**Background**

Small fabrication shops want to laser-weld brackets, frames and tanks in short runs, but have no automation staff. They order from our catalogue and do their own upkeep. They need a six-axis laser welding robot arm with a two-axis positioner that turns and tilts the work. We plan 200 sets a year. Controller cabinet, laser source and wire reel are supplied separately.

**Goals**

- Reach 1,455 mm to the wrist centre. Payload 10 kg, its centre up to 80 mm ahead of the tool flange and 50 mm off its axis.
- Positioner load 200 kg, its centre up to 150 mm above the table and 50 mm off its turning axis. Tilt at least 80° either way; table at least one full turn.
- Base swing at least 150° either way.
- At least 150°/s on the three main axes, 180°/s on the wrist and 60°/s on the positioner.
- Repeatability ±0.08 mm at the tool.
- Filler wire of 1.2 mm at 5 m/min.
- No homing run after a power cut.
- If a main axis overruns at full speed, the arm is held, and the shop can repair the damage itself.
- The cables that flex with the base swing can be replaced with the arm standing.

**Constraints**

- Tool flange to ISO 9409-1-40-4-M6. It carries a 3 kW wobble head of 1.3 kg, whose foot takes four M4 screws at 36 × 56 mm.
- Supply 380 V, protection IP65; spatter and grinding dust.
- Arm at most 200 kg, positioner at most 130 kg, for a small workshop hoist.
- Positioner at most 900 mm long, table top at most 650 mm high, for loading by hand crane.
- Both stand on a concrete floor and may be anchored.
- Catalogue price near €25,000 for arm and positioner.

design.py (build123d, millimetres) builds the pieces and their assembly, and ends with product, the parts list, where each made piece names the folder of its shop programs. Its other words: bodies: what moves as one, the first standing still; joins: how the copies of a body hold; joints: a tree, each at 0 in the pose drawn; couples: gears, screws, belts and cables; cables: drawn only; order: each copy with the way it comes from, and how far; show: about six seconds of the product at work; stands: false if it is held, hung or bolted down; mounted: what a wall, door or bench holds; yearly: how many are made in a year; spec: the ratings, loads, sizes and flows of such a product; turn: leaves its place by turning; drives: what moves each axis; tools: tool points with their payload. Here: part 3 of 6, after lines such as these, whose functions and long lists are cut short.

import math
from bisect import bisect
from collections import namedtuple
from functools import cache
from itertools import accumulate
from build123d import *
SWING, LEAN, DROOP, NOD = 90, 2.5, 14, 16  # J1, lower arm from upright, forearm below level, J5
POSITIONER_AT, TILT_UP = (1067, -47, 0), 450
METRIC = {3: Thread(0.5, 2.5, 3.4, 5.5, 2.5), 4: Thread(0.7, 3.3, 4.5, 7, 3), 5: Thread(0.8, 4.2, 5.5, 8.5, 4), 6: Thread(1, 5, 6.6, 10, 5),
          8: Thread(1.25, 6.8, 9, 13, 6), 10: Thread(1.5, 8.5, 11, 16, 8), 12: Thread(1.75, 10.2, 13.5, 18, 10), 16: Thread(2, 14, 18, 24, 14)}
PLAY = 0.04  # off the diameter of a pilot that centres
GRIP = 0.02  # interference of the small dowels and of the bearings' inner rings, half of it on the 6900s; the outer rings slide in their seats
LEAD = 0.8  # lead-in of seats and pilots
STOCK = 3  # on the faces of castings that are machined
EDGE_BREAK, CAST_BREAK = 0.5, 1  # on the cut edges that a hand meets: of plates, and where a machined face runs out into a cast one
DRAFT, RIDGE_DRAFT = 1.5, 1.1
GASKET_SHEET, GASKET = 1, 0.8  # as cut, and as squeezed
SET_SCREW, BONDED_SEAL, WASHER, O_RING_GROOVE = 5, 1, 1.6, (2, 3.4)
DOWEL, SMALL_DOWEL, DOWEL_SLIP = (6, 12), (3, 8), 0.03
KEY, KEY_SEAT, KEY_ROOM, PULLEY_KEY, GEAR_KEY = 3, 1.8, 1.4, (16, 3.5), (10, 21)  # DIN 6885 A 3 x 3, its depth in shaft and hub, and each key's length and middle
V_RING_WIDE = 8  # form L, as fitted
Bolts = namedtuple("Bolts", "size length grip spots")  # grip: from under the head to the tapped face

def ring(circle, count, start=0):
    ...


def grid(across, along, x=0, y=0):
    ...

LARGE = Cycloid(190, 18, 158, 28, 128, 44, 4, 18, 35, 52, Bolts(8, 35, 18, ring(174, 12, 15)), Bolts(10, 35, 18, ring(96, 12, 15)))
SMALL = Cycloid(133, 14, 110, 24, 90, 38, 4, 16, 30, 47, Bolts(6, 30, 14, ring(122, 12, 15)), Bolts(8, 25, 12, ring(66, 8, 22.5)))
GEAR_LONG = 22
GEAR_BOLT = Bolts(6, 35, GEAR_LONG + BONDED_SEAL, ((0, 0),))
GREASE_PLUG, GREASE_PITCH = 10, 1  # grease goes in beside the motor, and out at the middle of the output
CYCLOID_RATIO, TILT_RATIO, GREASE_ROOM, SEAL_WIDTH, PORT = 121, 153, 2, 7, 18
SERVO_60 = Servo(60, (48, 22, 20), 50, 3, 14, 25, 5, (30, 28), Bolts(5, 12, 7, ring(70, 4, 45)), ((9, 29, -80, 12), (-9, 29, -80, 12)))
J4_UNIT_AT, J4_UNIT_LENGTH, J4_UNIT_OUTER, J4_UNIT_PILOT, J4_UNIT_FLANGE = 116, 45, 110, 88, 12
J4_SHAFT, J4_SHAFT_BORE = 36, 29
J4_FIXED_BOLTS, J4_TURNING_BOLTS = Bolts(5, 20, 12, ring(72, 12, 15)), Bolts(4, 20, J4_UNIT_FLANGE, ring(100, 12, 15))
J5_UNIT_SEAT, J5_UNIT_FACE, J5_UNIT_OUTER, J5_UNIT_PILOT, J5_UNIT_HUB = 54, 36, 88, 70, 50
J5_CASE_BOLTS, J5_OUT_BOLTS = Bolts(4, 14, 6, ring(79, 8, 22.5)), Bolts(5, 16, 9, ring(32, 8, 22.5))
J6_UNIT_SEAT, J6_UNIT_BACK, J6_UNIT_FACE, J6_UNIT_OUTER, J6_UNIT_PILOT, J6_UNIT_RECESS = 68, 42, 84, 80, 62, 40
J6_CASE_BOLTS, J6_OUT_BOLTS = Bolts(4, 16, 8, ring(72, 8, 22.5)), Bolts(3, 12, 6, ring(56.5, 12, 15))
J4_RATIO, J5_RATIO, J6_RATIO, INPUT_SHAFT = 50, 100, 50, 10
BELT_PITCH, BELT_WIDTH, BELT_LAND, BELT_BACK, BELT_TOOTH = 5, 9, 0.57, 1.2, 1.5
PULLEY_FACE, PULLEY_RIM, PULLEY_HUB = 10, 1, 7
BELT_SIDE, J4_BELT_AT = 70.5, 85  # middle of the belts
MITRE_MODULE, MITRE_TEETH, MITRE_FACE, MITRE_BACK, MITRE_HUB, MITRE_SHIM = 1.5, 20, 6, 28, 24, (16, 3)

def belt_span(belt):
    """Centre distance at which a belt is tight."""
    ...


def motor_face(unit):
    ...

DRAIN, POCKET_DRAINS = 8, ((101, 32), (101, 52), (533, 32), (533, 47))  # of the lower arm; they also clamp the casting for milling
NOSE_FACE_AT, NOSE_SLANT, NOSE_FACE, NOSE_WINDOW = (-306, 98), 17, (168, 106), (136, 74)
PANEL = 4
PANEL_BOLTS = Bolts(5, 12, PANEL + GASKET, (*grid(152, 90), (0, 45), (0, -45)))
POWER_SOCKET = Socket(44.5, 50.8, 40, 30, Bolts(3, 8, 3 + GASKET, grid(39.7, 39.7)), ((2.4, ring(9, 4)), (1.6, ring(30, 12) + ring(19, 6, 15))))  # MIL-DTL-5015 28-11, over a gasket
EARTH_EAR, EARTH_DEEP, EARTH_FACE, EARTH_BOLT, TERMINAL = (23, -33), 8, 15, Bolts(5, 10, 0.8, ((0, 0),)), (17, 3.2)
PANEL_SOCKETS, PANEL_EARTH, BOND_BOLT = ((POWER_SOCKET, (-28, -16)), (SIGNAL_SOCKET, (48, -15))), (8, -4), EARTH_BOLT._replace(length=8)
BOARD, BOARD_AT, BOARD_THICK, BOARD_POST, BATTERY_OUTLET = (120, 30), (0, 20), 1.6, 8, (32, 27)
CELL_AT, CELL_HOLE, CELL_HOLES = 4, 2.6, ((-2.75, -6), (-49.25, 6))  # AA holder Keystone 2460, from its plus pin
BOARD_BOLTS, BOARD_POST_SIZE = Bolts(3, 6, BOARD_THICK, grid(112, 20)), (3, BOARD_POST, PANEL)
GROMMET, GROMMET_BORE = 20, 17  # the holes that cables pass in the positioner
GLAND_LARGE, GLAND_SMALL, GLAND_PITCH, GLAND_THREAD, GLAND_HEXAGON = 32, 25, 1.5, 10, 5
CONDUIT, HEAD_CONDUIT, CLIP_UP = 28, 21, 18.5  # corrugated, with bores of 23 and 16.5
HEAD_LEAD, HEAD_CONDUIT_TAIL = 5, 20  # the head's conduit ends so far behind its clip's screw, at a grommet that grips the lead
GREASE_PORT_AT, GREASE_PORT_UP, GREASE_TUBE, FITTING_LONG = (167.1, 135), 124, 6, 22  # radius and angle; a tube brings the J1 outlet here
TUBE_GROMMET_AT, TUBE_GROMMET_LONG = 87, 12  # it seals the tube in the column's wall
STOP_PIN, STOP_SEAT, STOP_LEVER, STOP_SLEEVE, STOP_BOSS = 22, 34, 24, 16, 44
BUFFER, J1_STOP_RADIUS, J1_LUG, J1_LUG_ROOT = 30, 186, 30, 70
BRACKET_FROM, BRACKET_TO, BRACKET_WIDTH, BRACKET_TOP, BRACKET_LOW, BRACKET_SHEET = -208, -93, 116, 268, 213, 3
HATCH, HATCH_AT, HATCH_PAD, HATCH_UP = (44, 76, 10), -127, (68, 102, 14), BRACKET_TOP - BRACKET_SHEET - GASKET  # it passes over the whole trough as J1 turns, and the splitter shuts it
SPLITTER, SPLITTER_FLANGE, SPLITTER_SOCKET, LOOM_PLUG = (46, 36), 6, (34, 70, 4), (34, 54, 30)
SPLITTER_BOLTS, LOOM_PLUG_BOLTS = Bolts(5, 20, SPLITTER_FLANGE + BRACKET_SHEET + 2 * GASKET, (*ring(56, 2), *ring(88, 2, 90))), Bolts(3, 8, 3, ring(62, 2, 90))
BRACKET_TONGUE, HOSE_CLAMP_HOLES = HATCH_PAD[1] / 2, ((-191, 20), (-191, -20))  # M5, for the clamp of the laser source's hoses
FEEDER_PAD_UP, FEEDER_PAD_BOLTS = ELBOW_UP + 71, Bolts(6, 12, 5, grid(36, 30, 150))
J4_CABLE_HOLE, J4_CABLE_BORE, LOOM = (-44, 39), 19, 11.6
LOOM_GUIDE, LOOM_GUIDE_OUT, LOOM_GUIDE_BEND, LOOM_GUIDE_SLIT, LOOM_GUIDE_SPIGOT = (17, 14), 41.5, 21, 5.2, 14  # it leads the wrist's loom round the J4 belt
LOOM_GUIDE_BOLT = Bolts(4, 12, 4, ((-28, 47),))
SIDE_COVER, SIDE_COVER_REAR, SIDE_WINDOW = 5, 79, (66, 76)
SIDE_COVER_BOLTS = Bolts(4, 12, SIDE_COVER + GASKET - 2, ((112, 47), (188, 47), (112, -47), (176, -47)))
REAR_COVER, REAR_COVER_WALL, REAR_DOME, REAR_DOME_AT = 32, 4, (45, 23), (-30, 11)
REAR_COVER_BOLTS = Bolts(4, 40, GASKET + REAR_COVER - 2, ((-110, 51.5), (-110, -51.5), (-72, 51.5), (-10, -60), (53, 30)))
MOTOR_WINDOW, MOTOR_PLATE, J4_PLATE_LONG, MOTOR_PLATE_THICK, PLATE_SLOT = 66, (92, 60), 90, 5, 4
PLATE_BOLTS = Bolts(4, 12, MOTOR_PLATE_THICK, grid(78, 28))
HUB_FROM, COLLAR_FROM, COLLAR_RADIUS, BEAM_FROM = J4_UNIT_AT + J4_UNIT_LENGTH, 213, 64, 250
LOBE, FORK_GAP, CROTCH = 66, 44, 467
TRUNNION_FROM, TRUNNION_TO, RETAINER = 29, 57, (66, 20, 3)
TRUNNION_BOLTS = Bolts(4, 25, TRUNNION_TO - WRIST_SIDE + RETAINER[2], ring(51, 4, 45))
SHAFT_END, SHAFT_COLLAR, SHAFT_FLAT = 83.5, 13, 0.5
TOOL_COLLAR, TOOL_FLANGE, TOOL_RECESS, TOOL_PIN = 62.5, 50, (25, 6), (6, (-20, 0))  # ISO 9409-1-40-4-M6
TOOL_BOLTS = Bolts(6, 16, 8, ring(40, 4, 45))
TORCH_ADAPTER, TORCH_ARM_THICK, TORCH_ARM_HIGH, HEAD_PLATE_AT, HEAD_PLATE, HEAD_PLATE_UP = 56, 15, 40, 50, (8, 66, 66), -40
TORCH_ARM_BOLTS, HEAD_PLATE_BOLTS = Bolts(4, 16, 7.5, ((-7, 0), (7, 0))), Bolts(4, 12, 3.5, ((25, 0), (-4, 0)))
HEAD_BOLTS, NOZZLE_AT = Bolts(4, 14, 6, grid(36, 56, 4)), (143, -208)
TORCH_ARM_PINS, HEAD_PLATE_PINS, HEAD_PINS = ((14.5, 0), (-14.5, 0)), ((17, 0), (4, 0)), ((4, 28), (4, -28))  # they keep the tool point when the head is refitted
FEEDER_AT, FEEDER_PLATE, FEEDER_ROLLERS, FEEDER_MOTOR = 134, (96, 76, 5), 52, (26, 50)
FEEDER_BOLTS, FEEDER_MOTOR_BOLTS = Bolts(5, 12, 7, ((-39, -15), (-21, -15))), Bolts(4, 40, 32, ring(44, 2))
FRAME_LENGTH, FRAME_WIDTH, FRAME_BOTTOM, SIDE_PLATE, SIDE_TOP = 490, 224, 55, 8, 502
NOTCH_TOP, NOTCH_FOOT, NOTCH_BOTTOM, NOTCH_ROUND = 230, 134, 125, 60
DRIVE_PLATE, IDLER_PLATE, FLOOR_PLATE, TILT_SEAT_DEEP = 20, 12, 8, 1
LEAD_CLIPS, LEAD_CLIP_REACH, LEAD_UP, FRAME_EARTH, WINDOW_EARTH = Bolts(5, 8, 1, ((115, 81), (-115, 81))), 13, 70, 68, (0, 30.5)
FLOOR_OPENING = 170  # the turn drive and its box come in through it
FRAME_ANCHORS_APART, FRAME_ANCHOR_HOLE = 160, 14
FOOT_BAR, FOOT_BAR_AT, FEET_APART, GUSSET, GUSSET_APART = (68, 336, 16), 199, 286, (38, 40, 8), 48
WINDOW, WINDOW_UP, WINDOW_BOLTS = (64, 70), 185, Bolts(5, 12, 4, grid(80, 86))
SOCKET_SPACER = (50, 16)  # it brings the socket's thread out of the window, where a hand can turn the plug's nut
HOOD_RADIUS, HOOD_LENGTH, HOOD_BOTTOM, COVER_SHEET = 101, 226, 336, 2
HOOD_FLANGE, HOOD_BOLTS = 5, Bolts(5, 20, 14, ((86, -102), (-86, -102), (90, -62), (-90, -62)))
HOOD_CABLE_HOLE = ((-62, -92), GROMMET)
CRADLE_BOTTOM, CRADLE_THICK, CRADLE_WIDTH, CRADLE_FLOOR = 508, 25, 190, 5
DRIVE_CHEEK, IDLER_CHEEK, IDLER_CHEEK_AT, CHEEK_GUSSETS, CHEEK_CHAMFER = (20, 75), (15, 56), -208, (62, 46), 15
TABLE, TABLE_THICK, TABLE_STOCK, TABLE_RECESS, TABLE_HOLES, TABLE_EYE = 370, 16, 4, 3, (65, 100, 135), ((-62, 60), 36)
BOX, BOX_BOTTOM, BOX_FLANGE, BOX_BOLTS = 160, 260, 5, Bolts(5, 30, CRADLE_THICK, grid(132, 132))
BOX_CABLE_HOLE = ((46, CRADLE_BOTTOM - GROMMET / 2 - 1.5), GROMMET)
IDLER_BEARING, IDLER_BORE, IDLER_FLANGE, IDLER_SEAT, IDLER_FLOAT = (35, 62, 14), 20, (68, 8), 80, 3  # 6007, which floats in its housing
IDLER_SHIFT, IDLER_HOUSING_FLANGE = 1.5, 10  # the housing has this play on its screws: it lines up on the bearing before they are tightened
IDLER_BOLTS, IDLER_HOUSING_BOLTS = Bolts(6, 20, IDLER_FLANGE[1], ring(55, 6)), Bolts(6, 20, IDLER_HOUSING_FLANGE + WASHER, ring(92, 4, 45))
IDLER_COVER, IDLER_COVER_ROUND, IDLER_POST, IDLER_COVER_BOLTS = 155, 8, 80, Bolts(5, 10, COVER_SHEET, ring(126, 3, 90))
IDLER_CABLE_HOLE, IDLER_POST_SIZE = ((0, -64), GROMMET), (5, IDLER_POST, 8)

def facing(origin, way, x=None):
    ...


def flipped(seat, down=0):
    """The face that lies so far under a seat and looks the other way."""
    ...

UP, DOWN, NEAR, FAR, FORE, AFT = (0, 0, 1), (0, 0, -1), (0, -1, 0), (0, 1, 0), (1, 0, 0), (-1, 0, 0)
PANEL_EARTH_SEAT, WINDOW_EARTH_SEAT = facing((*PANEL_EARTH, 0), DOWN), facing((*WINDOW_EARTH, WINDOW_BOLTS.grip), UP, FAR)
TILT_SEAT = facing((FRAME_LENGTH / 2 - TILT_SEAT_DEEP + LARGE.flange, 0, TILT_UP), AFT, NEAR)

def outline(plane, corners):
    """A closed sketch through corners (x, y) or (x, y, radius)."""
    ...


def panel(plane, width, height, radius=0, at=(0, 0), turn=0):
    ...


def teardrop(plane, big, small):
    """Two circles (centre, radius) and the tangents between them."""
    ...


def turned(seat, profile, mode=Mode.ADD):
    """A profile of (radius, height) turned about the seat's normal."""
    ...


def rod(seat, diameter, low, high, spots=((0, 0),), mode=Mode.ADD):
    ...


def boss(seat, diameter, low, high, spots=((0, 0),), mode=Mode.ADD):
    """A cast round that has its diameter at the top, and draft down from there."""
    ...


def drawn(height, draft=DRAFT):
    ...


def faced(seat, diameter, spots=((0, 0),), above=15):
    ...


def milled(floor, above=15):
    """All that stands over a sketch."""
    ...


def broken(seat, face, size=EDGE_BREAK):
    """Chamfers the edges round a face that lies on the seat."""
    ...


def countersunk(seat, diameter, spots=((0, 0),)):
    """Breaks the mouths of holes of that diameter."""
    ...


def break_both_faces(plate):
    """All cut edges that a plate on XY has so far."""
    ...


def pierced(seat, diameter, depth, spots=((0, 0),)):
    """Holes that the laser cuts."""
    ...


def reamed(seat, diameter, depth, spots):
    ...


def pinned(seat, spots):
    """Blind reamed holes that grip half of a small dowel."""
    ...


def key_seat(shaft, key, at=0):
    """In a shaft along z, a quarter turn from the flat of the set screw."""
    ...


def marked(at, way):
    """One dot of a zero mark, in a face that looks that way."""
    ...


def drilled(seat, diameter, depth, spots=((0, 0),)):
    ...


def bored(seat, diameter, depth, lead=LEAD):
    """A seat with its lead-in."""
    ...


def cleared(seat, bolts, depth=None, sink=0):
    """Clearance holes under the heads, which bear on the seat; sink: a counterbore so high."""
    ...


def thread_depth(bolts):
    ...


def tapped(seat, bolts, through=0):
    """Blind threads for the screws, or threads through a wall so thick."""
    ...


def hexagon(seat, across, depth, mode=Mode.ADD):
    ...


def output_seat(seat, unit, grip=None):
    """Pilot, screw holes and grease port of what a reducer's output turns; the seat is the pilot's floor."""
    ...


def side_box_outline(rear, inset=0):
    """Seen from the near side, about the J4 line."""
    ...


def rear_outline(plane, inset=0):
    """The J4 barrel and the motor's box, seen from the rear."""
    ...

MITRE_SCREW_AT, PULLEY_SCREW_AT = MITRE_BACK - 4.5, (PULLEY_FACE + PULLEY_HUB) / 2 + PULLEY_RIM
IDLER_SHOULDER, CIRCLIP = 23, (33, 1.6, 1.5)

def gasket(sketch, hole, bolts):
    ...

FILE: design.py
def make_loom_guide():
    """A tube from the elbow's rear wall round the J4 belt into the cable sleeve. The leads are laid in through the slit in its back, and its spigot grips them"""
    (outer, bore), bend, deep = LOOM_GUIDE, LOOM_GUIDE_BEND, LOOM_GUIDE_SPIGOT
    span, way = Vector(J4_CABLE_HOLE).length, Vector(J4_CABLE_HOLE).normalized()
    wall, spigot = facing((*J4_CABLE_HOLE, 0), UP, tuple(way)), J4_CABLE_BORE / 2 - 0.15
    with BuildPart() as guide:
        with BuildLine(Plane((0, 0, 0), way, way.cross(Vector(UP)))) as middle:
            FilletPolyline((span, 0), (span, LOOM_GUIDE_OUT), (0, LOOM_GUIDE_OUT), (0, LOOM_GUIDE_OUT - bend - 1), radius=bend)
        with BuildSketch(wall) as tube:
            Circle(outer / 2)
            Circle(bore / 2, mode=Mode.SUBTRACT)
            Rectangle(outer, LOOM_GUIDE_SLIT, align=(Align.MIN, Align.CENTER), mode=Mode.SUBTRACT)
        sweep(tube.sketch, middle.wire())
        extrude(teardrop(Plane.XY, (J4_CABLE_HOLE, J4_CABLE_BORE / 2 + 0.5), (LOOM_GUIDE_BOLT.spots[0], 5)), LOOM_GUIDE_BOLT.grip)
        turned(wall, [(0, 0), (spigot, 0), (spigot, LEAD - deep), (spigot - LEAD, -deep), (0, -deep)])
        turned(wall, [(0, LOOM_GUIDE_BOLT.grip), (bore / 2, LOOM_GUIDE_BOLT.grip), (LOOM / 2, -2), (LOOM / 2, 4 - deep), (bore / 2, -deep), (0, -deep)], Mode.SUBTRACT)
        extrude(panel(wall.offset(-deep), outer, LOOM_GUIDE_SLIT, 0, (outer / 2, 0)), deep + LOOM_GUIDE_BOLT.grip, mode=Mode.SUBTRACT)
        cleared(Plane.XY.offset(LOOM_GUIDE_BOLT.grip), LOOM_GUIDE_BOLT)
    return guide.part


def side_cover_outline(plane, inset=1):
    corners = side_box_outline(SIDE_COVER_REAR, inset)
    return outline(plane, [(*corners[0], 12), *corners[1:-1], (*corners[-1], 4)])


def make_side_gasket():
    return gasket(side_cover_outline(Plane.XY), panel(Plane.XY, *SIDE_WINDOW, 8, (J4_UNIT_AT + 3 + STOCK + SIDE_WINDOW[0] / 2, 0)), SIDE_COVER_BOLTS)


@cache
def side_cover_casting():
    with BuildPart() as cover:
        extrude(side_cover_outline(Plane.XY.offset(-STOCK)), STOCK + SIDE_COVER + 2, taper=DRAFT)
        fillet(cover.faces().sort_by(Axis.Z)[-1].edges(), 3.5)
    return cover.part


def make_side_cover():
    with BuildPart() as cover:
        add(side_cover_casting())
        faced(flipped(Plane.XY), 600)
        cleared(Plane.XY.offset(SIDE_COVER_BOLTS.grip - GASKET), SIDE_COVER_BOLTS, sink=SIDE_COVER)
    return cover.part


DOME_SEAT = facing((*REAR_DOME_AT, REAR_COVER + REAR_DOME[1]), UP)


@cache
def rear_cover_shell(inset=0):
    """The outside; with an inset, the room inside. The dome gives the wrist's leads room to bend"""
    radius, high = REAR_DOME[0] - inset, DOME_SEAT.origin.Z + STOCK
    with BuildPart() as shell:
        extrude(rear_outline(Plane.XY.offset(-STOCK), inset), STOCK + REAR_COVER - inset, taper=RIDGE_DRAFT)
        chamfer(shell.faces().sort_by(Axis.Z)[-1].edges(), 0.9 if inset else 3)
        turned(DOME_SEAT, [(0, -high), (radius + drawn(high), -high), (radius, -inset, 20 - inset), (0, -inset)])
        if inset:
            boss(flipped(Plane.XY), 10, -REAR_COVER, STOCK, [(x, -y) for x, y in REAR_COVER_BOLTS.spots], Mode.SUBTRACT)
        else:
            boss(DOME_SEAT, 30, -1, 2)  # poured through here
    return shell.part


def make_rear_cover():
    """Over the J4 belt"""
    with BuildPart() as cover:
        add(rear_cover_shell())
        add(rear_cover_shell(REAR_COVER_WALL), mode=Mode.SUBTRACT)
        faced(flipped(Plane.XY), 600)
        faced(DOME_SEAT, 200)
        cleared(Plane.XY.offset(REAR_COVER_BOLTS.grip - GASKET), REAR_COVER_BOLTS, REAR_COVER_BOLTS.grip - GASKET, 5)
    return cover.part


def make_connector_plate():
    top = Plane.XY.offset(PANEL)
    with BuildPart() as plate:
        extrude(panel(Plane.XY, *NOSE_FACE, 6), PANEL)
        pierced(top, METRIC[PANEL_BOLTS.size].clear, PANEL, PANEL_BOLTS.spots)
        for socket, at in PANEL_SOCKETS:
            pierced(top, socket.back + 0.5, PANEL, [at])
            tapped(top.shift_origin((*at, PANEL)), socket.bolts, PANEL)
        tapped(top.shift_origin((*BOARD_AT, PANEL)), BOARD_BOLTS, PANEL)
        tapped(PANEL_EARTH_SEAT, BOND_BOLT, PANEL)
    return plate.part


def make_battery_board():
    with BuildPart() as board:
        extrude(panel(Plane.XY, *BOARD), BOARD_THICK)
        pierced(Plane.XY.offset(BOARD_THICK), 3.2, BOARD_THICK, BOARD_BOLTS.spots)
        pierced(facing((CELL_AT, 0, BOARD_THICK), UP), CELL_HOLE, BOARD_THICK, CELL_HOLES)
    return board.part


def motor_plate(long, turn):
    """The slots lie along the belt, which they tighten"""
    top = Plane.XY.offset(MOTOR_PLATE_THICK)
    with BuildPart() as plate:
        extrude(panel(Plane.XY, long, MOTOR_PLATE[1], 6), MOTOR_PLATE_THICK)
        with BuildSketch():
            with Locations(*PLATE_BOLTS.spots):
                SlotCenterToCenter(PLATE_SLOT - 1, METRIC[PLATE_BOLTS.size].clear, rotation=turn)
        extrude(amount=MOTOR_PLATE_THICK, mode=Mode.SUBTRACT)
        pierced(top, SERVO_60.pilot - 4, MOTOR_PLATE_THICK)
        bored(flipped(Plane.XY), SERVO_60.pilot, MOTOR_PLATE_THICK, 0.5)
        tapped(flipped(Plane.XY), SERVO_60.bolts, MOTOR_PLATE_THICK)
    return plate.part


def make_wrist_motor_plate():
    return motor_plate(MOTOR_PLATE[0], 0)


def make_j4_motor_plate():
    return motor_plate(J4_PLATE_LONG, 90)

def make_bearing_retainer():
    outer, bore, thick = RETAINER
    with BuildPart() as plate:
        rod(Plane.XY, outer, 0, thick)
        pierced(Plane.XY.offset(thick), bore, thick)
        pierced(Plane.XY.offset(thick), METRIC[TRUNNION_BOLTS.size].clear, thick, TRUNNION_BOLTS.spots)
    return plate.part


def make_feeder_bracket():
    long, wide, thick = FEEDER_PLATE
    top = Plane.XY.offset(thick)
    with BuildPart() as plate:
        extrude(panel(Plane.XY, long, wide, 8, (FEEDER_AT, -12)), thick)
        pierced(top, METRIC[FEEDER_PAD_BOLTS.size].clear, thick, FEEDER_PAD_BOLTS.spots)
        tapped(top.shift_origin((FEEDER_AT, 0, thick)), FEEDER_BOLTS, thick)
    return plate.part


BRACKET_CHEEK = [(BRACKET_FROM, BRACKET_LOW), (-165, BRACKET_LOW), (-165, 235), (-128, 258), (-128, BRACKET_TOP), (BRACKET_FROM, BRACKET_TOP)]


def make_harness_bracket():
    t, half, top = BRACKET_SHEET, BRACKET_WIDTH / 2, Plane.XY.offset(BRACKET_TOP)
    with BuildPart() as bracket:
        extrude(outline(Plane.YZ.offset(BRACKET_FROM), [(-half, BRACKET_LOW), (-half, BRACKET_TOP, 2 * t), (half, BRACKET_TOP, 2 * t), (half, BRACKET_LOW), (half - t, BRACKET_LOW),
                                                        (half - t, BRACKET_TOP - t, t), (t - half, BRACKET_TOP - t, t), (t - half, BRACKET_LOW)]), BRACKET_CHEEK[4][0] - BRACKET_FROM)
        extrude(outline(Plane.XZ, BRACKET_CHEEK), half, both=True, mode=Mode.INTERSECT)
        extrude(outline(top, [(-130, -BRACKET_TONGUE), (BRACKET_TO, -BRACKET_TONGUE, HATCH_PAD[2]), (BRACKET_TO, BRACKET_TONGUE, HATCH_PAD[2]), (-130, BRACKET_TONGUE)]), -t)
        pierced(top.shift_origin((HATCH_AT, 0, BRACKET_TOP)), METRIC[SPLITTER_BOLTS.size].clear, t, SPLITTER_BOLTS.spots)
        extrude(panel(top, *HATCH, (HATCH_AT, 0)), -t, mode=Mode.SUBTRACT)
        pierced(top, METRIC[5].clear, t, HOSE_CLAMP_HOLES)
    return bracket.part


TORCH_ANGLE = DROOP + NOD
TORCH_ROOT = Plane(Vector(TOOL_BOLTS.grip, 0, 0).rotate(Axis.Y, TORCH_ANGLE), Vector(UP).rotate(Axis.Y, TORCH_ANGLE), Vector(FORE).rotate(Axis.Y, TORCH_ANGLE))
HEAD_PLATE_SEAT = facing((HEAD_PLATE_AT, 0, HEAD_PLATE_UP), FORE)


def make_torch_arm():
    root = [TORCH_ROOT.from_local_coords((way * TORCH_ARM_HIGH / 2, 0, depth)) for way, depth in ((-1, 4), (-1, -1), (1, -1), (1, 4))]
    side, end = Plane.XZ.offset(-TORCH_ARM_THICK / 2), HEAD_PLATE_AT + 1
    with BuildPart() as arm:
        extrude(outline(side, [*[(p.X, p.Z) for p in root], (40, -7, 10), (end, -7), (end, -52), (33, -52, 10)]), TORCH_ARM_THICK)
        extrude(panel(side, 25, 15, 7, (28, -25), -42), TORCH_ARM_THICK, mode=Mode.SUBTRACT)
        for seat, bolts, pins in ((flipped(TORCH_ROOT), TORCH_ARM_BOLTS, TORCH_ARM_PINS), (HEAD_PLATE_SEAT, HEAD_PLATE_BOLTS, HEAD_PLATE_PINS)):
            milled(panel(seat, 220, 160), 3)
            tapped(seat, bolts)
            pinned(seat, pins)
    return arm.part


def make_head_plate():
    thick, wide, high = HEAD_PLATE
    with BuildPart() as plate:
        extrude(panel(Plane.XY, high, wide, 4), thick)
        cleared(Plane.XY.offset(HEAD_PLATE_BOLTS.grip), HEAD_PLATE_BOLTS, sink=thick)
        tapped(Plane.XY.offset(thick), HEAD_BOLTS, thick)
        reamed(Plane.XY.offset(thick), SMALL_DOWEL[0] + DOWEL_SLIP, thick, HEAD_PLATE_PINS)
        reamed(Plane.XY.offset(thick), SMALL_DOWEL[0] - GRIP, thick, HEAD_PINS)
    return plate.part


# ================================================================ Positioner: flat pieces lie on XY
FRAME_INSIDE = FRAME_WIDTH - 2 * SIDE_PLATE
FLOOR_LENGTH = FRAME_LENGTH - DRIVE_PLATE - IDLER_PLATE
CRADLE_TOP = CRADLE_BOTTOM + CRADLE_THICK
DRIVE_CHEEK_AT = TILT_SEAT.origin.X - LARGE.reach + LARGE.spigot  # its outer face
TILT_CASE_BOLTS = LARGE.case._replace(length=80, grip=motor_face(LARGE) + LARGE.flange)
TURN_CASE_BOLTS = SMALL.case._replace(grip=SMALL.flange + CRADLE_FLOOR)
TILT_OUT_BOLTS = LARGE.out._replace(grip=DRIVE_CHEEK[0] - LARGE.spigot)
TABLE_BOLTS = SMALL.out._replace(length=16, grip=4)


def arched(plane, radius, bottom):
    """Round on top about the origin, straight down from there."""
    with BuildSketch(plane) as sketch:
        with BuildLine():
            ThreePointArc((-radius, 0), (0, radius), (radius, 0))
            Polyline((radius, 0), (radius, bottom), (-radius, bottom), (-radius, 0))
        make_face()
    return sketch.sketch


def make_side_plate():
    end = FRAME_LENGTH / 2
    with BuildPart() as plate:
        extrude(outline(Plane.XY, [(-end, FRAME_BOTTOM), (end, FRAME_BOTTOM), (end, SIDE_TOP, 4), (NOTCH_TOP, SIDE_TOP, 4), (NOTCH_FOOT, NOTCH_BOTTOM, NOTCH_ROUND),
                                   (-NOTCH_FOOT, NOTCH_BOTTOM, NOTCH_ROUND), (-NOTCH_TOP, SIDE_TOP, 4), (-end, SIDE_TOP, 4)]), SIDE_PLATE)
        break_both_faces(plate)
    return plate.part


FRAME_EARTH_SEAT = facing((FRAME_EARTH, WINDOW_UP - TILT_UP, DRIVE_PLATE - 0.5), UP)


def make_drive_plate():
    """z runs in from its outer face."""
    top, seat, window = Plane.XY.offset(DRIVE_PLATE), flipped(Plane.XY.offset(TILT_SEAT_DEEP)), (0, WINDOW_UP - TILT_UP)
    with BuildPart() as plate:
        extrude(arched(Plane.XY, FRAME_INSIDE / 2, FRAME_BOTTOM - TILT_UP), DRIVE_PLATE)
        extrude(panel(Plane.XY, *WINDOW, 3, window), DRIVE_PLATE, mode=Mode.SUBTRACT)
        pierced(top, HOOD_CABLE_HOLE[1], DRIVE_PLATE, [HOOD_CABLE_HOLE[0]])
        break_both_faces(plate)
        pierced(top, LARGE.pilot - 2 * STOCK, DRIVE_PLATE)
        faced(seat, LARGE.outer + 4)
        bored(seat, LARGE.pilot, DRIVE_PLATE - TILT_SEAT_DEEP)
        tapped(flipped(Plane.XY), LARGE.case, DRIVE_PLATE)
        cleared(Plane.XY.offset(HOOD_BOLTS.grip), HOOD_BOLTS, sink=DRIVE_PLATE - HOOD_BOLTS.grip)
        tapped(top.shift_origin((*window, DRIVE_PLATE)), WINDOW_BOLTS)
        faced(FRAME_EARTH_SEAT, EARTH_FACE)
        tapped(FRAME_EARTH_SEAT, EARTH_BOLT)
        marked((0, FRAME_INSIDE / 2, DRIVE_PLATE - 6), FAR)  # tilt
    return plate.part


def make_idler_plate():
    top = Plane.XY.offset(IDLER_PLATE)
    with BuildPart() as plate:
        extrude(arched(Plane.XY, FRAME_INSIDE / 2, FRAME_BOTTOM - TILT_UP), IDLER_PLATE)
        pierced(top, IDLER_CABLE_HOLE[1], IDLER_PLATE, [IDLER_CABLE_HOLE[0]])
        pierced(top, IDLER_SEAT + IDLER_SHIFT, IDLER_PLATE)
        break_both_faces(plate)
        tapped(top, IDLER_HOUSING_BOLTS, IDLER_PLATE)
        tapped(top, IDLER_COVER_BOLTS, IDLER_PLATE)
    return plate.part


def make_floor_plate():
    with BuildPart() as plate:
        extrude(panel(Plane.XY, FLOOR_LENGTH, FRAME_INSIDE), FLOOR_PLATE)
        middle = (DRIVE_PLATE - IDLER_PLATE) / 2
        extrude(panel(Plane.XY, FLOOR_OPENING, FLOOR_OPENING, 6, (middle, 0)), FLOOR_PLATE, mode=Mode.SUBTRACT)
        pierced(Plane.XY.offset(FLOOR_PLATE), FRAME_ANCHOR_HOLE, FLOOR_PLATE, grid(2 * FOOT_BAR_AT, FRAME_ANCHORS_APART, middle))
        break_both_faces(plate)
        tapped(Plane.XY.offset(FLOOR_PLATE), LEAD_CLIPS, FLOOR_PLATE)
    return plate.part


def make_foot_bar():
    wide, long, thick = FOOT_BAR
    with BuildPart() as bar:
        extrude(panel(Plane.XY, wide, long, 8), thick)
        pierced(Plane.XY.offset(thick), FRAME_ANCHOR_HOLE, thick, ring(FRAME_ANCHORS_APART, 2, 90))
        break_both_faces(bar)
        tapped(Plane.XY.offset(thick), Bolts(16, 0, 0, ring(FEET_APART, 2, 90)), thick)
    return bar.part


def make_gusset():
    long, high, thick = GUSSET
    with BuildPart() as gusset:
        extrude(outline(Plane.XY.offset(-thick / 2), [(0, 0), (long, 0), (long, 6), (6, high), (0, high)]), thick)
    return gusset.part


def make_socket_plate():
    top = Plane.XY.offset(WINDOW_BOLTS.grip)
    with BuildPart() as plate:
        extrude(panel(Plane.XY, WINDOW[0] + 32, WINDOW[1] + 32, 6), WINDOW_BOLTS.grip)
        pierced(top, METRIC[WINDOW_BOLTS.size].clear, WINDOW_BOLTS.grip, WINDOW_BOLTS.spots)
        pierced(top, POWER_SOCKET.back + 0.5, WINDOW_BOLTS.grip)
        tapped(top, POWER_SOCKET.bolts, WINDOW_BOLTS.grip)
        tapped(WINDOW_EARTH_SEAT, BOND_BOLT, WINDOW_BOLTS.grip)
    return plate.part


def make_socket_spacer():
    side, high = SOCKET_SPACER
    with BuildPart() as spacer:
        extrude(panel(Plane.XY, side, side), high)
        drilled(Plane.XY.offset(high), POWER_SOCKET.back + 1, high)
        cleared(Plane.XY.offset(high), POWER_SOCKET.bolts, high)
    return spacer.part


def make_cradle_plate():
    left, right, half = IDLER_CHEEK_AT + IDLER_CHEEK[0], DRIVE_CHEEK_AT - DRIVE_CHEEK[0], CRADLE_WIDTH / 2
    top, floor = Plane.XY.offset(CRADLE_THICK), Plane.XY.offset(CRADLE_FLOOR)
    with BuildPart() as plate:
        side = [(left, IDLER_CHEEK[1]), (-110, half, 40), (110, half, 40), (right, CHEEK_GUSSETS[0] + GUSSET[2] / 2)]
        extrude(outline(Plane.XY, [(x, -y, *r) for x, y, *r in side] + side[::-1]), CRADLE_THICK)
        break_both_faces(plate)
        pierced(top, SMALL.pilot - 2 * STOCK, CRADLE_THICK)
        faced(floor, SMALL.outer + 3, above=CRADLE_THICK)
        bored(floor, SMALL.pilot, CRADLE_FLOOR)
        cleared(floor, SMALL.case, CRADLE_FLOOR)
        cleared(top, BOX_BOLTS)
        marked((TABLE / 2 + 6, 0, CRADLE_THICK), UP)  # turn
    return plate.part


def cheek(thick, radius):
    """Round about the tilt axis; y runs down from the cradle's plate."""
    extrude(arched(Plane.XY, radius, TILT_UP - CRADLE_TOP), thick)


def make_drive_cheek():
    with BuildPart() as plate:
        cheek(*DRIVE_CHEEK)
        chamfer(plate.edges().filter_by(Axis.Z).group_by(Axis.Y)[0], CHEEK_CHAMFER)
        output_seat(Plane.XY.offset(TILT_OUT_BOLTS.grip), LARGE, TILT_OUT_BOLTS.grip)
        marked((0, TILT_UP - CRADLE_TOP, DRIVE_CHEEK[0] - 8), NEAR)  # tilt
    return plate.part


def make_idler_cheek():
    top = Plane.XY.offset(IDLER_CHEEK[0])
    with BuildPart() as plate:
        cheek(*IDLER_CHEEK)
        pierced(top, IDLER_BORE, IDLER_CHEEK[0])
        bored(top, IDLER_BEARING[0], 5.5)
        tapped(top, IDLER_BOLTS, IDLER_CHEEK[0])
    return plate.part


def make_table():
    top, floor = Plane.XY.offset(TABLE_THICK), facing((0, 0, TABLE_RECESS), DOWN)
    with BuildPart() as table:
        rod(Plane.XY, TABLE, 0, TABLE_THICK + TABLE_STOCK)
        pierced(top.offset(TABLE_STOCK), TABLE_EYE[1], TABLE_THICK + TABLE_STOCK, [TABLE_EYE[0]])
        under = table.faces().sort_by(Axis.Z)[0]
        faced(top, 700)
        broken(flipped(Plane.XY), under)
        broken(top, Pos(0, 0, TABLE_THICK) * under)
        bored(floor.offset(TABLE_RECESS), SMALL.hub, TABLE_RECESS)
        drilled(top, PORT, TABLE_THICK - TABLE_RECESS)
        cleared(Plane.XY.offset(TABLE_RECESS + TABLE_BOLTS.grip), TABLE_BOLTS, sink=TABLE_THICK)
        fixtures = Bolts(8, 0, 0, [spot for radius in TABLE_HOLES for spot in ring(2 * radius, 4)])
        tapped(top, fixtures, TABLE_THICK)
        countersunk(top, fixtures.size, fixtures.spots)
        countersunk(top, METRIC[TABLE_BOLTS.size].head + 1, TABLE_BOLTS.spots)
        countersunk(top, PORT)
        marked((TABLE / 2 - 6, 0, TABLE_THICK), UP)  # turn
    return table.part


def make_hood_wrap():
    """y is that of the drive plate, x runs the other way, z runs out along the tilt axis."""
    with BuildPart() as wrap:
        extrude(arched(Plane.XY, HOOD_RADIUS, HOOD_BOTTOM - TILT_UP), HOOD_LENGTH - COVER_SHEET)
        extrude(arched(Plane.XY, HOOD_RADIUS - COVER_SHEET, HOOD_BOTTOM - TILT_UP), HOOD_LENGTH, mode=Mode.SUBTRACT)
        hems = wrap.edges().filter_by(Axis.Z).group_by(Axis.Y)[0].sort_by(Axis.X)
        chamfer([hems[0], hems[-1]], EDGE_BREAK)
    return wrap.part


def make_hood_end():
    with BuildPart() as end:
        extrude(arched(Plane.XY, HOOD_RADIUS, HOOD_BOTTOM - TILT_UP), COVER_SHEET)
    return end.part


def make_hood_floor():
    with BuildPart() as floor:
        extrude(panel(Plane.XY, HOOD_LENGTH - COVER_SHEET, 2 * (HOOD_RADIUS - COVER_SHEET)), COVER_SHEET)
    return floor.part


def make_hood_flange():
    """Its notch lets the hood slide off while the motor's leads stay plugged in"""
    (x, y), hole = HOOD_CABLE_HOLE
    half, low, top = HOOD_RADIUS - COVER_SHEET, HOOD_BOTTOM + COVER_SHEET - TILT_UP, Plane.XY.offset(HOOD_FLANGE)
    with BuildPart() as flange:
        extrude(outline(Plane.XY, [(-half, low), (half, low), (half, -48), (-half, -48)]), HOOD_FLANGE)
        pierced(top, LARGE.outer + 4, HOOD_FLANGE)
        extrude(teardrop(Plane.XY, ((-x / 2, y / 2), 2 * hole), ((-x, y), hole / 2 + 2.5)), HOOD_FLANGE, mode=Mode.SUBTRACT)
        tapped(top, HOOD_BOLTS, HOOD_FLANGE)
    return flange.part


BOX_HIGH = CRADLE_BOTTOM - BOX_BOTTOM - COVER_SHEET


def box_wall():
    """Two sides of the box under the table."""
    half, t = BOX / 2, COVER_SHEET
    extrude(outline(Plane.XY, [(-half, half - t), (-half, -half, 2 * t), (half, -half), (half, t - half), (t - half, t - half, t), (t - half, half - t)]), BOX_HIGH)


def make_box_wall():
    with BuildPart() as wall:
        box_wall()
    return wall.part


def make_box_cable_wall():
    """The notch is open at the top, so that the box comes off and leaves lead and grommet on the cradle"""
    with BuildPart() as wall:
        box_wall()
        (y, z), hole = BOX_CABLE_HOLE
        seat = facing((-BOX / 2, y, z - BOX_BOTTOM - COVER_SHEET), AFT)
        pierced(seat, hole, COVER_SHEET)
        extrude(panel(seat, hole, hole, 0, (hole / 2, 0)), -COVER_SHEET, mode=Mode.SUBTRACT)
    return wall.part


def make_box_floor():
    with BuildPart() as floor:
        extrude(panel(Plane.XY, BOX, BOX, 2 * COVER_SHEET), COVER_SHEET)
    return floor.part


def make_box_flange():
    top, inside = Plane.XY.offset(BOX_FLANGE), BOX - 2 * COVER_SHEET
    with BuildPart() as flange:
        extrude(panel(Plane.XY, inside, inside, 4), BOX_FLANGE)
        pierced(top, SMALL.outer + 5, BOX_FLANGE)
        extrude(panel(Plane.XY, BOX / 2, GROMMET + 5, 0, (-BOX / 4, BOX_CABLE_HOLE[0][0])), BOX_FLANGE, mode=Mode.SUBTRACT)  # for the lead
        tapped(top, BOX_BOLTS, BOX_FLANGE)
    return flange.part


# ================================================================ Bought units
def cut_in(seat, bolts, depth):
    """Threads of a bought unit."""
    rod(seat, bolts.size, -depth, 0, bolts.spots, Mode.SUBTRACT)


def threads(seat, bolts, depth, male=False, pitch=None):
    return [{"male": male, "d": bolts.size, "pitch": pitch or METRIC[bolts.size].pitch, "from": tuple(seat.from_local_coords((x, y, 0))), "to": tuple(seat.from_local_coords((x, y, -depth)))} for x, y in bolts.spots]


def one(size):
    return Bolts(size, 0, 0, ((0, 0),))


@cache
def make_cap_screw(size, length):
    """ISO 4762"""
    with BuildPart() as screw:
        head, tip = METRIC[size].head / 2, min(0.12 * size, 0.6)
        turned(Plane.XY, [(0, -length), (size / 2 - tip, -length), (size / 2, tip - length), (size / 2, 0), (head, 0), (head, 0.9 * size), (head - 0.1 * size, size), (0, size)])
        hexagon(Plane.XY.offset(size), METRIC[size].key, -0.55 * size, Mode.SUBTRACT)
    return screw.part


def make_set_screw():
    """ISO 4026 M4 x 5"""
    with BuildPart() as screw:
        turned(Plane.XY, [(0, -SET_SCREW), (1.5, -SET_SCREW), (2, 0.5 - SET_SCREW), (2, 0), (0, 0)])
        hexagon(Plane.XY, 2, -2, Mode.SUBTRACT)
    return screw.part


def make_dowel(diameter, length):
    """ISO 2338"""
    r, lead = diameter / 2, diameter / 10
    with BuildPart() as pin:
        turned(Plane.XY, [(0, 0), (r - lead, 0), (r, lead), (r, length - lead), (r - lead, length), (0, length)])
    return pin.part


def make_key(length):
    """DIN 6885 A"""
    with BuildPart() as key:
        with BuildSketch():
            SlotOverall(length, KEY)
        extrude(amount=KEY)
        chamfer(key.edges().group_by(Axis.Z)[0] + key.edges().group_by(Axis.Z)[-1], 0.2)
    return key.part


def make_washer(bore, outer, thick):
    with BuildPart() as washer:
        rod(Plane.XY, outer, 0, thick)
        rod(Plane.XY, bore, 0, thick, mode=Mode.SUBTRACT)
    return washer.part


def o_ring_at(unit):
    return 4 - unit.back


def lip_seal_at(unit):
    return -unit.back - GREASE_ROOM - SEAL_WIDTH - 0.5


def make_reducer_case(unit):
    pilot, race, front = (unit.pilot - PLAY) / 2, unit.hub / 2 + 0.3, unit.reach - unit.spigot - 2
    low, high, root = o_ring_at(unit) - O_RING_GROOVE[1] / 2, o_ring_at(unit) + O_RING_GROOVE[1] / 2, pilot - O_RING_GROOVE[0]
    with BuildPart() as case:
        turned(Plane.XY, [(race, -unit.back), (pilot - LEAD, -unit.back), (pilot, LEAD - unit.back), (pilot, low), (root, low), (root, high), (pilot, high), (pilot, 0),
                          (unit.outer / 2, 0), (unit.outer / 2, unit.flange - 1), (unit.outer / 2 - 1, unit.flange), (pilot, unit.flange), (pilot, front - LEAD), (pilot - LEAD, front), (race, front),
                          (race, unit.flange), (race + 4, unit.flange), (race + 4, -8), (race, -8)])
        cleared(Plane.XY.offset(unit.flange), unit.case)
    return case.part


def make_reducer_output(unit):
    """The carrier with its crank shafts and cycloid discs, in the two angular bearings of the case."""
    hub, eye, lid = (unit.hub - PLAY) / 2, unit.sleeve / 2 + 1, unit.reach - 9
    with BuildPart() as output:
        turned(Plane.XY, [(eye, -unit.back), (hub, -unit.back), (hub, -7.9), (hub + 4.2, -7.9), (hub + 4.2, unit.flange - 0.1), (hub, unit.flange - 0.1), (hub, unit.reach - LEAD), (hub - LEAD, unit.reach),
                          (5, unit.reach), (5, lid), (eye, lid)])
        cut_in(Plane.XY.offset(unit.reach), unit.out, thread_depth(unit.out) + 1)
    return output.part


def keyway(servo, low, high, mode):
    extrude(panel(Plane.XY.offset(low), servo.key, servo.key, 0, (0, servo.shaft / 2 - 0.5)), high - low, mode=mode)


def make_input_gear(unit, servo):
    """Keyed on the motor's shaft; z = 0 is the motor's face."""
    sleeve, start, end = unit.sleeve / 2, servo.pilot_high + 1, servo.shaft_length
    with BuildPart() as gear:
        turned(Plane.XY, [(servo.shaft / 2, start), (sleeve, start), (sleeve, end + 5), (sleeve - 2, end + 10), (10, end + 10), (10, end + GEAR_LONG), (3.3, end + GEAR_LONG), (3.3, end), (servo.shaft / 2, end)])
        keyway(servo, start, end, Mode.SUBTRACT)
    return gear.part


def make_servo_stator(servo):
    side, front, stator = servo.flange, servo.bolts.grip, servo.lengths[0]
    corner = 0.07 * side
    with BuildPart() as case:
        with BuildSketch(Plane.XY.offset(-stator)) as square:
            Rectangle(side, side)
            chamfer(square.vertices(), corner * (1.7 if side > 120 else 1))
        extrude(amount=stator)
        with BuildSketch(Plane.XY.offset(-stator)):  # room for the screws and their key
            with PolarLocations(math.hypot(*servo.bolts.spots[0]) + 10 - METRIC[servo.bolts.size].head / 2 - 1, 4, 45):
                Rectangle(20, side)
        extrude(amount=stator - front, mode=Mode.SUBTRACT)
        rod(Plane.XY, servo.pilot - PLAY, 0, servo.pilot_high)
        cleared(flipped(Plane.XY.offset(-front)), servo.bolts)
        motor_plugs(servo, lambda z: z > -stator)
        rod(Plane.XY, servo.rotor[0] + 1, -front - 4.2 - servo.rotor[1], -front - 3.8, mode=Mode.SUBTRACT)
        rod(Plane.XY, servo.shaft + 0.1, -stator, servo.pilot_high, mode=Mode.SUBTRACT)
    return case.part


def motor_plugs(servo, here):
    for x, high, z, diameter in servo.plugs:
        if here(z):
            seat = facing((x, 0, z), FAR)
            rod(seat, 0.75 * diameter, 0.2 * servo.flange, high - 0.5 * diameter)
            rod(seat, diameter, high - 0.7 * diameter, high)


def make_servo_brake(servo):
    stator, brake, _ = servo.lengths
    side = servo.flange * (0.76 if servo.flange > 120 else 0.9)
    with BuildPart() as case:
        with BuildSketch(Plane.XY.offset(-stator)) as square:
            Rectangle(side, side)
            chamfer(square.vertices(), 0.27 * side)
        extrude(amount=-brake)
        rod(Plane.XY, servo.shaft + 0.1, -stator - brake, -stator, mode=Mode.SUBTRACT)
    return case.part


def make_servo_encoder(servo):
    start, end = -sum(servo.lengths[:2]), -sum(servo.lengths)
    with BuildPart() as cap:
        turned(Plane.XY, [(0, end), (0.33 * servo.flange, end, 4), (0.34 * servo.flange, start), (servo.shaft / 2 + 0.5, start), (servo.shaft / 2 + 0.5, start - 8), (0, start - 8)])
        motor_plugs(servo, lambda z: z < start)
    return cap.part


def make_servo_rotor(servo):
    drum, front = servo.rotor, servo.bolts.grip + 4
    with BuildPart() as rotor:
        rod(Plane.XY, servo.shaft, -sum(servo.lengths[:2]) - 6, servo.shaft_length)
        rod(Plane.XY, drum[0], -front - drum[1], -front)
        keyway(servo, servo.pilot_high + 3, servo.shaft_length - 2, Mode.ADD)
        if servo is not SERVO_60:
            cut_in(Plane.XY.offset(servo.shaft_length), GEAR_BOLT, 17)
    return rotor.part


def make_o_ring(unit):
    with BuildPart() as seal:
        Torus(unit.pilot / 2 - O_RING_GROOVE[0] + 1.25, 1.25)
    return seal.part


def make_lip_seal(unit):
    """DIN 3760 A, as it is before fitting: the rim is oversize and the lip undersize. The open side looks along +z."""
    shaft, outer, wide = unit.sleeve / 2, unit.seal / 2 + 0.12, SEAL_WIDTH
    with BuildPart() as seal:
        turned(Plane.XY, [(shaft + 1.5, 0), (outer - 0.6, 0), (outer, 0.7), (outer, wide), (outer - 2.2, wide), (outer - 2.2, 2), (shaft + 2.2, 2), (shaft + 2.4, wide - 0.4), (shaft + 1.4, wide - 0.4), (shaft - 0.4, 5)])
    return seal.part


def make_bonded_seal():
    """Under the heads of the M6 screws that stand in the grease."""
    with BuildPart() as washer:
        rod(Plane.XY, 10, 0, BONDED_SEAL)
        rod(Plane.XY, 6.1, 0, BONDED_SEAL, mode=Mode.SUBTRACT)
    return washer.part


def make_grease_plug():
    """DIN 908 M10 x 1"""
    with BuildPart() as plug:
        turned(Plane.XY, [(0, -8), (5, -8), (5, 0), (7, 0), (7, 3), (0, 3)])
        hexagon(Plane.XY.offset(3), 5, -5, Mode.SUBTRACT)
    return plug.part


def make_tube_fitting():
    with BuildPart() as fitting:
        turned(Plane.XY, [(2, -8), (GREASE_PLUG / 2, -8), (GREASE_PLUG / 2, 0), (7, 0), (7, FITTING_LONG - 3), (5.5, FITTING_LONG), (GREASE_TUBE / 2 + 0.1, FITTING_LONG), (GREASE_TUBE / 2 + 0.1, 6), (2, 6)])
    return fitting.part


def make_grease_port():
    """It takes the tube inside, and is shut by its cap outside."""
    with BuildPart() as port:
        rod(Plane.XY, GREASE_PLUG, -FITTING_LONG, 0)
        hexagon(Plane.XY, 14, 4)
        rod(Plane.XY, 11, 4, 9)
        rod(Plane.XY, GREASE_TUBE + 0.2, -FITTING_LONG, 4, mode=Mode.SUBTRACT)
    return port.part


def with_flat(radius, at):
    extrude(panel(facing((radius - SHAFT_FLAT, 0, at), FORE), 7, 30), 2, mode=Mode.SUBTRACT)


def hub_keyway(bore):
    extrude(panel(Plane.XY, KEY, KEY, 0, (0, bore / 2 + KEY_ROOM - KEY / 2)), 30, both=True, mode=Mode.SUBTRACT)


# The three strain wave units are drawn along z, at the places of their links' sizes.
J4_FLANGE_AT, J4_SHAFT_FROM = HUB_FROM - J4_UNIT_FLANGE, J4_BELT_AT - PULLEY_FACE / 2 - PULLEY_RIM


def make_j4_circular_spline():
    body, bore = (J4_UNIT_PILOT - PLAY) / 2, J4_SHAFT / 2 + 0.3
    with BuildPart() as unit:
        turned(Plane.XY, [(bore, J4_UNIT_AT), (body - LEAD, J4_UNIT_AT), (body, J4_UNIT_AT + LEAD), (body, J4_FLANGE_AT - 0.3), (body - 8, J4_FLANGE_AT - 0.3), (body - 8, J4_FLANGE_AT + 3), (body - 4, J4_FLANGE_AT + 3),
                          (body - 4, J4_FLANGE_AT + 9), (bore, J4_FLANGE_AT + 9), (bore, J4_UNIT_AT + 28), (bore + 12, J4_UNIT_AT + 28), (bore + 12, J4_UNIT_AT + 16), (bore, J4_UNIT_AT + 16)])
        cut_in(facing((0, 0, J4_UNIT_AT), DOWN), J4_FIXED_BOLTS, 11)
    return unit.part


def make_j4_flexspline():
    body, bore, rim = (J4_UNIT_PILOT - PLAY) / 2, J4_SHAFT / 2 + 0.3, J4_UNIT_OUTER / 2 - 0.2
    with BuildPart() as unit:
        turned(Plane.XY, [(body - 7.8, J4_FLANGE_AT), (rim, J4_FLANGE_AT), (rim, HUB_FROM), (body, HUB_FROM), (body, HUB_FROM + 2.5), (body - 0.5, HUB_FROM + 3), (bore, HUB_FROM + 3), (bore, J4_FLANGE_AT + 9.1),
                          (body - 3.9, J4_FLANGE_AT + 9.1), (body - 3.9, J4_FLANGE_AT + 2.9), (body - 7.8, J4_FLANGE_AT + 2.9)])
        cleared(facing((0, 0, J4_FLANGE_AT), DOWN), J4_TURNING_BOLTS)
    return unit.part


def make_j4_wave_generator():
    shaft, bore = J4_SHAFT / 2, J4_SHAFT_BORE / 2
    with BuildPart() as unit:
        turned(Plane.XY, [(bore, J4_SHAFT_FROM), (shaft, J4_SHAFT_FROM), (shaft, J4_UNIT_AT + 16.1), (shaft + 12.1, J4_UNIT_AT + 16.1), (shaft + 12.1, J4_UNIT_AT + 27.9), (shaft, J4_UNIT_AT + 27.9), (shaft, HUB_FROM + 2.5), (bore, HUB_FROM + 2.5)])
        with_flat(shaft, J4_BELT_AT + PULLEY_SCREW_AT)
        key_seat(J4_SHAFT, PULLEY_KEY, J4_BELT_AT)
    return unit.part


def make_j5_circular_spline():
    body, hub, seat = (J5_UNIT_PILOT - PLAY) / 2, J5_UNIT_HUB / 2 + 0.2, J5_UNIT_SEAT
    with BuildPart() as unit:
        turned(Plane.XY, [(hub, FORK_GAP), (body - 0.5, FORK_GAP), (body, FORK_GAP + 0.5), (body, seat), (J5_UNIT_OUTER / 2, seat), (J5_UNIT_OUTER / 2, seat + 6), (body - 1, seat + 6), (body - 1, seat + 9.5),
                          (INPUT_SHAFT / 2 + 0.1, seat + 9.5), (INPUT_SHAFT / 2 + 0.1, seat + 6), (hub, seat + 6), (hub, seat), (hub + 5, seat), (hub + 5, FORK_GAP + 3), (hub, FORK_GAP + 3)])
        cleared(Plane.XY.offset(seat + 6), J5_CASE_BOLTS)
    return unit.part


def make_j5_flexspline():
    hub, seat = (J5_UNIT_HUB - PLAY) / 2, J5_UNIT_SEAT
    with BuildPart() as unit:
        turned(Plane.XY, [(0, J5_UNIT_FACE), (hub - 0.5, J5_UNIT_FACE), (hub, J5_UNIT_FACE + 0.5), (hub, FORK_GAP + 3.1), (hub + 5.1, FORK_GAP + 3.1), (hub + 5.1, seat - 0.1), (hub, seat - 0.1), (hub, seat + 5.8),
                          (hub - 1, seat + 5.8), (hub - 1, seat - 3), (0, seat - 3)])
        cut_in(facing((0, 0, J5_UNIT_FACE), DOWN), J5_OUT_BOLTS, 10)
    return unit.part


def make_j5_wave_generator():
    with BuildPart() as unit:
        rod(Plane.XY, J5_UNIT_HUB - 2.3, J5_UNIT_SEAT - 2.9, J5_UNIT_SEAT + 5.9)
        rod(Plane.XY, INPUT_SHAFT, J5_UNIT_SEAT, SHAFT_END)
        with_flat(INPUT_SHAFT / 2, BELT_SIDE + PULLEY_SCREW_AT)
        key_seat(INPUT_SHAFT, PULLEY_KEY, BELT_SIDE)
    return unit.part


def make_j6_circular_spline():
    body, seat, back, top = (J6_UNIT_PILOT - PLAY) / 2, J6_UNIT_SEAT, J6_UNIT_BACK, J6_UNIT_SEAT + J6_CASE_BOLTS.grip
    with BuildPart() as unit:
        turned(Plane.XY, [(INPUT_SHAFT / 2 + 0.1, back), (body - LEAD, back), (body, back + LEAD), (body, seat), (J6_UNIT_OUTER / 2, seat), (J6_UNIT_OUTER / 2, top), (23, top), (23, seat + 4), (27, seat + 4), (27, seat - 4), (23, seat - 4),
                          (23, back + 8), (INPUT_SHAFT / 2 + 0.1, back + 8)])
        cleared(Plane.XY.offset(top), J6_CASE_BOLTS)
    return unit.part


def make_j6_flexspline():
    seat, face, top = J6_UNIT_SEAT, J6_UNIT_FACE, J6_UNIT_SEAT + J6_CASE_BOLTS.grip + 0.3
    with BuildPart() as unit:
        turned(Plane.XY, [(0, seat - 6), (21.8, seat - 6), (21.8, J6_UNIT_BACK + 8.2), (22.8, J6_UNIT_BACK + 8.2), (22.8, seat - 3.9), (26.9, seat - 3.9), (26.9, seat + 3.9), (22.8, seat + 3.9), (22.8, top), (TOOL_COLLAR / 2, top),
                          (TOOL_COLLAR / 2, face), (J6_UNIT_RECESS / 2, face), (J6_UNIT_RECESS / 2, face - 2.5), (0, face - 2.5)])
        cut_in(Plane.XY.offset(face), J6_OUT_BOLTS, 7)
    return unit.part


def make_j6_wave_generator():
    with BuildPart() as unit:
        rod(Plane.XY, 43.3, J6_UNIT_BACK + 8.1, J6_UNIT_SEAT - 6.1)
        rod(Plane.XY, INPUT_SHAFT, 12, J6_UNIT_BACK + 9)
        rod(Plane.XY, MITRE_SHIM[0] - 2, MITRE_BACK + MITRE_SHIM[1], J6_UNIT_BACK - 0.2)  # shoulder for the gear's shims
        with_flat(INPUT_SHAFT / 2, MITRE_SCREW_AT)
        key_seat(INPUT_SHAFT, GEAR_KEY)
    return unit.part


def pitch_radius(teeth):
    return teeth * BELT_PITCH / (2 * math.pi)


def pulley_hub(bore):
    return max(bore + 12, 24)

def make_pulley(teeth, bore, flanges=(-1, 1)):
    """z = 0 is the middle of the belt; the hub looks along +z. A driven pulley has no flange on the side from which its belt slides on."""
    tips, half = pitch_radius(teeth) - BELT_LAND, PULLEY_FACE / 2
    with BuildPart() as pulley:
        with BuildSketch(Plane.XY.offset(-half)):
            Circle(tips)
            with PolarLocations(tips - 0.6, teeth):
                Circle(BELT_TOOTH + 0.1, mode=Mode.SUBTRACT)
        extrude(amount=PULLEY_FACE)
        for side in flanges:
            rod(Plane.XY, 2 * tips + 5, *sorted((side * half, side * (half + PULLEY_RIM))))
        rod(Plane.XY, pulley_hub(bore), half, half + PULLEY_RIM + PULLEY_HUB)
        rod(Plane.XY, bore, -20, 20, mode=Mode.SUBTRACT)
        rod(facing((0, 0, PULLEY_SCREW_AT), FORE), 4, 0, 40, mode=Mode.SUBTRACT)
        if bore == SERVO_60.shaft:
            keyway(SERVO_60, -20, 20, Mode.SUBTRACT)
        else:
            hub_keyway(bore)
    return pulley.part


def make_belt(belt):
    """The motor's pulley is at the origin, the driven one along x. The teeth that lie in the pulleys' grooves are left out"""
    span, first, second = belt_span(belt), pitch_radius(belt[0]), pitch_radius(belt[1])
    lean = math.acos((first - second) / span)
    back, land = (teardrop(Plane.XY, ((0, 0), first + h), ((span, 0), second + h)) for h in (BELT_BACK, -BELT_LAND))
    run = span * math.sin(lean)
    with BuildPart() as loop:
        with BuildSketch(Plane.XY.offset(-BELT_WIDTH / 2)):
            add(back)
            with BuildSketch(mode=Mode.SUBTRACT):
                add(land)
                out = first - BELT_LAND - 0.3
                with Locations(*[(out * math.cos(lean) + s * math.sin(lean), side * (out * math.sin(lean) - s * math.cos(lean))) for side in (1, -1) for s in range(15, int(run) - 13, BELT_PITCH)]):
                    Circle(BELT_TOOTH, mode=Mode.SUBTRACT)
        extrude(amount=BELT_WIDTH)
    return loop.part


def make_mitre_gear():
    """Straight teeth; the cone's apex is the origin and the hub looks along +z."""
    pitch = MITRE_MODULE * MITRE_TEETH / 2
    cone, root = pitch * math.sqrt(2), 1.25 * MITRE_MODULE / math.sqrt(2)
    small = 1 - MITRE_FACE / cone
    flank = [(-1.5, 0.88), (-0.5, 0.86), (0, 0.74), (0.5, 0.55), (1, 0.3)]  # height and half width, in modules
    ends = [outline(Plane((pitch * f, 0, pitch * f), FAR, (-1, 0, -1)), [(side * w * MITRE_MODULE * f, h * MITRE_MODULE * f) for side in (1, -1) for h, w in flank[::side]]) for f in (1, small)]
    tooth = Solid.make_loft([end.face().outer_wire() for end in ends], ruled=True)
    with BuildPart() as gear:
        turned(Plane.XY, [(INPUT_SHAFT / 2, (pitch + root) * small + 0.3), ((pitch - root) * small - 0.3, (pitch + root) * small + 0.3), ((pitch - root) * small, (pitch + root) * small), (pitch - root, pitch + root),
                          (MITRE_HUB / 2, 2 * pitch - MITRE_HUB / 2), (MITRE_HUB / 2, MITRE_BACK), (INPUT_SHAFT / 2, MITRE_BACK)])
        with PolarLocations(0, MITRE_TEETH):
            add(tooth)
        rod(facing((0, 0, MITRE_SCREW_AT), FORE), 4, 0, 20, mode=Mode.SUBTRACT)
        hub_keyway(INPUT_SHAFT)
    return gear.part


def make_bearing_ring(sizes, outer):
    """One ring of a ball bearing; the outer one includes the seals and the balls, which run in the inner one's groove."""
    bore, outside, wide = sizes
    parting = bore + 0.32 * (outside - bore)
    with BuildPart() as race:
        rod(Plane.XY, outside if outer else parting, 0, wide)
        rod(Plane.XY, parting + 0.1 if outer else bore, 0, wide, mode=Mode.SUBTRACT)
        chamfer([edge for edge in race.edges().filter_by(GeomType.CIRCLE) if abs(2 * edge.radius - (outside if outer else bore)) < 0.01], 0.3)
        floor, half = parting / 2 - (0.45 if outer else 0.5), 0.2 * wide - 0.05 * outer
        turned(Plane.XY.offset(wide / 2), [(floor, -half), (floor + 1, -half), (floor + 1, half), (floor, half)], Mode.ADD if outer else Mode.SUBTRACT)
        if outer:
            for low in (0, wide - 0.3):
                rod(Plane.XY, bore + 0.7 * (outside - bore), low, low + 0.3, mode=Mode.SUBTRACT)
    return race.part


def make_circlip():
    """DIN 471 35 x 1.5"""
    with BuildPart() as clip:
        with BuildSketch():
            with Locations((-0.6, 0)):
                Circle(CIRCLIP[0] / 2 + 3.3)
            Circle(CIRCLIP[0] / 2, mode=Mode.SUBTRACT)
            with Locations((CIRCLIP[0] / 2, 0)):
                Rectangle(12, 4, mode=Mode.SUBTRACT)
        extrude(amount=CIRCLIP[2])
    return clip.part


def make_v_ring(diameter):
    """It is stretched over its hub, and its lip is bent back by the face at z = 0."""
    hub, wide = diameter / 2, V_RING_WIDE
    with BuildPart() as seal:
        turned(Plane.XY, [(hub - 1.2, wide), (hub - 1.2, 3.6), (hub + 6.5, -0.5), (hub + 7.5, -0.5), (hub + 3, 3.5), (hub + 7, 3.5), (hub + 7, wide)])
    return seal.part


def make_stop_sleeve(pin):
    """As it is before it is pushed over its pin."""
    with BuildPart() as sleeve:
        rod(Plane.XY, BUFFER, 0, STOP_SLEEVE)
        rod(Plane.XY, pin - 0.5, 0, STOP_SLEEVE, mode=Mode.SUBTRACT)
    return sleeve.part


def make_gland(size, conduit=0):
    with BuildPart() as gland:
        rod(Plane.XY, size, -GLAND_THREAD, 0)
        hexagon(Plane.XY, size + 4, GLAND_HEXAGON)
        turned(Plane.XY, [(0, GLAND_HEXAGON), (size / 2 + 1.5, GLAND_HEXAGON), (size / 2 + 1.5, 22, 3), (0, 22)])
        rod(Plane.XY, size - 6, -GLAND_THREAD, 22, mode=Mode.SUBTRACT)
        if conduit:
            rod(Plane.XY, conduit + 0.4, GLAND_HEXAGON, 22, mode=Mode.SUBTRACT)
    return gland.part


def make_gland_seal(size):
    with BuildPart() as washer:
        rod(Plane.XY, size + 4, 0, GASKET_SHEET)
        rod(Plane.XY, size, 0, GASKET_SHEET, mode=Mode.SUBTRACT)
    return washer.part


def make_earth_terminal():
    """The lead leaves along +y."""
    long, up = TERMINAL
    with BuildPart() as terminal:
        rod(Plane.XY, 10, 0, EARTH_BOLT.grip)
        extrude(outline(Plane.YZ, [(4, 0), (6, 0), (10, up - 2), (10, up - 0.5), (5.6, EARTH_BOLT.grip), (4, EARTH_BOLT.grip)]), 1.5, both=True)
        rod(facing((0, 0, up), FAR), 5, 9, long)
        cleared(Plane.XY.offset(EARTH_BOLT.grip), EARTH_BOLT)
    return terminal.part


def make_socket(kind):
    with BuildPart() as socket:
        extrude(panel(Plane.XY.offset(GASKET), kind.flange, kind.flange, 4), kind.bolts.grip - GASKET)
        rod(Plane.XY, kind.back, -kind.long, 1)
        rod(Plane.XY, kind.shell, GASKET, 19)
        rod(Plane.XY, kind.shell - 4, 8, 19, mode=Mode.SUBTRACT)
        for diameter, spots in kind.contacts:
            rod(Plane.XY, diameter, 8, 15, spots)
        cleared(Plane.XY.offset(kind.bolts.grip), kind.bolts)
    return socket.part


def make_grommet(wall):
    """For a wall so thick, which lies under z = 0."""
    r, eye = GROMMET / 2, GROMMET_BORE / 2
    with BuildPart() as grommet:
        turned(Plane.XY, [(eye, 1.5), (r + 1.5, 1.5), (r + 1.5, 0), (r, 0), (r, -wall), (r + 1.5, -wall), (r + 0.5, -wall - 1.5), (eye, -wall - 1.5)])
    return grommet.part


def make_tube_grommet():
    """As it is before it is pushed into its hole."""
    r, eye = DRAIN / 2 + 0.3, GREASE_TUBE / 2
    with BuildPart() as grommet:
        turned(Plane.XY, [(eye, 0), (r - 0.6, 0), (r, -1), (r, -TUBE_GROMMET_LONG), (eye, -TUBE_GROMMET_LONG)])
    return grommet.part


def make_conduit_grommet():
    """It is pushed into the clip's eye behind the conduit, which ends at z = 0."""
    r, eye = HEAD_CONDUIT / 2, HEAD_LEAD / 2
    with BuildPart() as grommet:
        turned(Plane.XY, [(eye, 0), (r - 0.5, 0), (r + 0.4, 1), (r + 0.4, 6.5), (r + 1.5, 6.5), (r + 1.5, 9), (eye + 2, 20), (eye, 20)])
    return grommet.part


SPLITTER_SOCKET_SEAT = facing((0, 0, -SPLITTER_SOCKET[2]), DOWN)
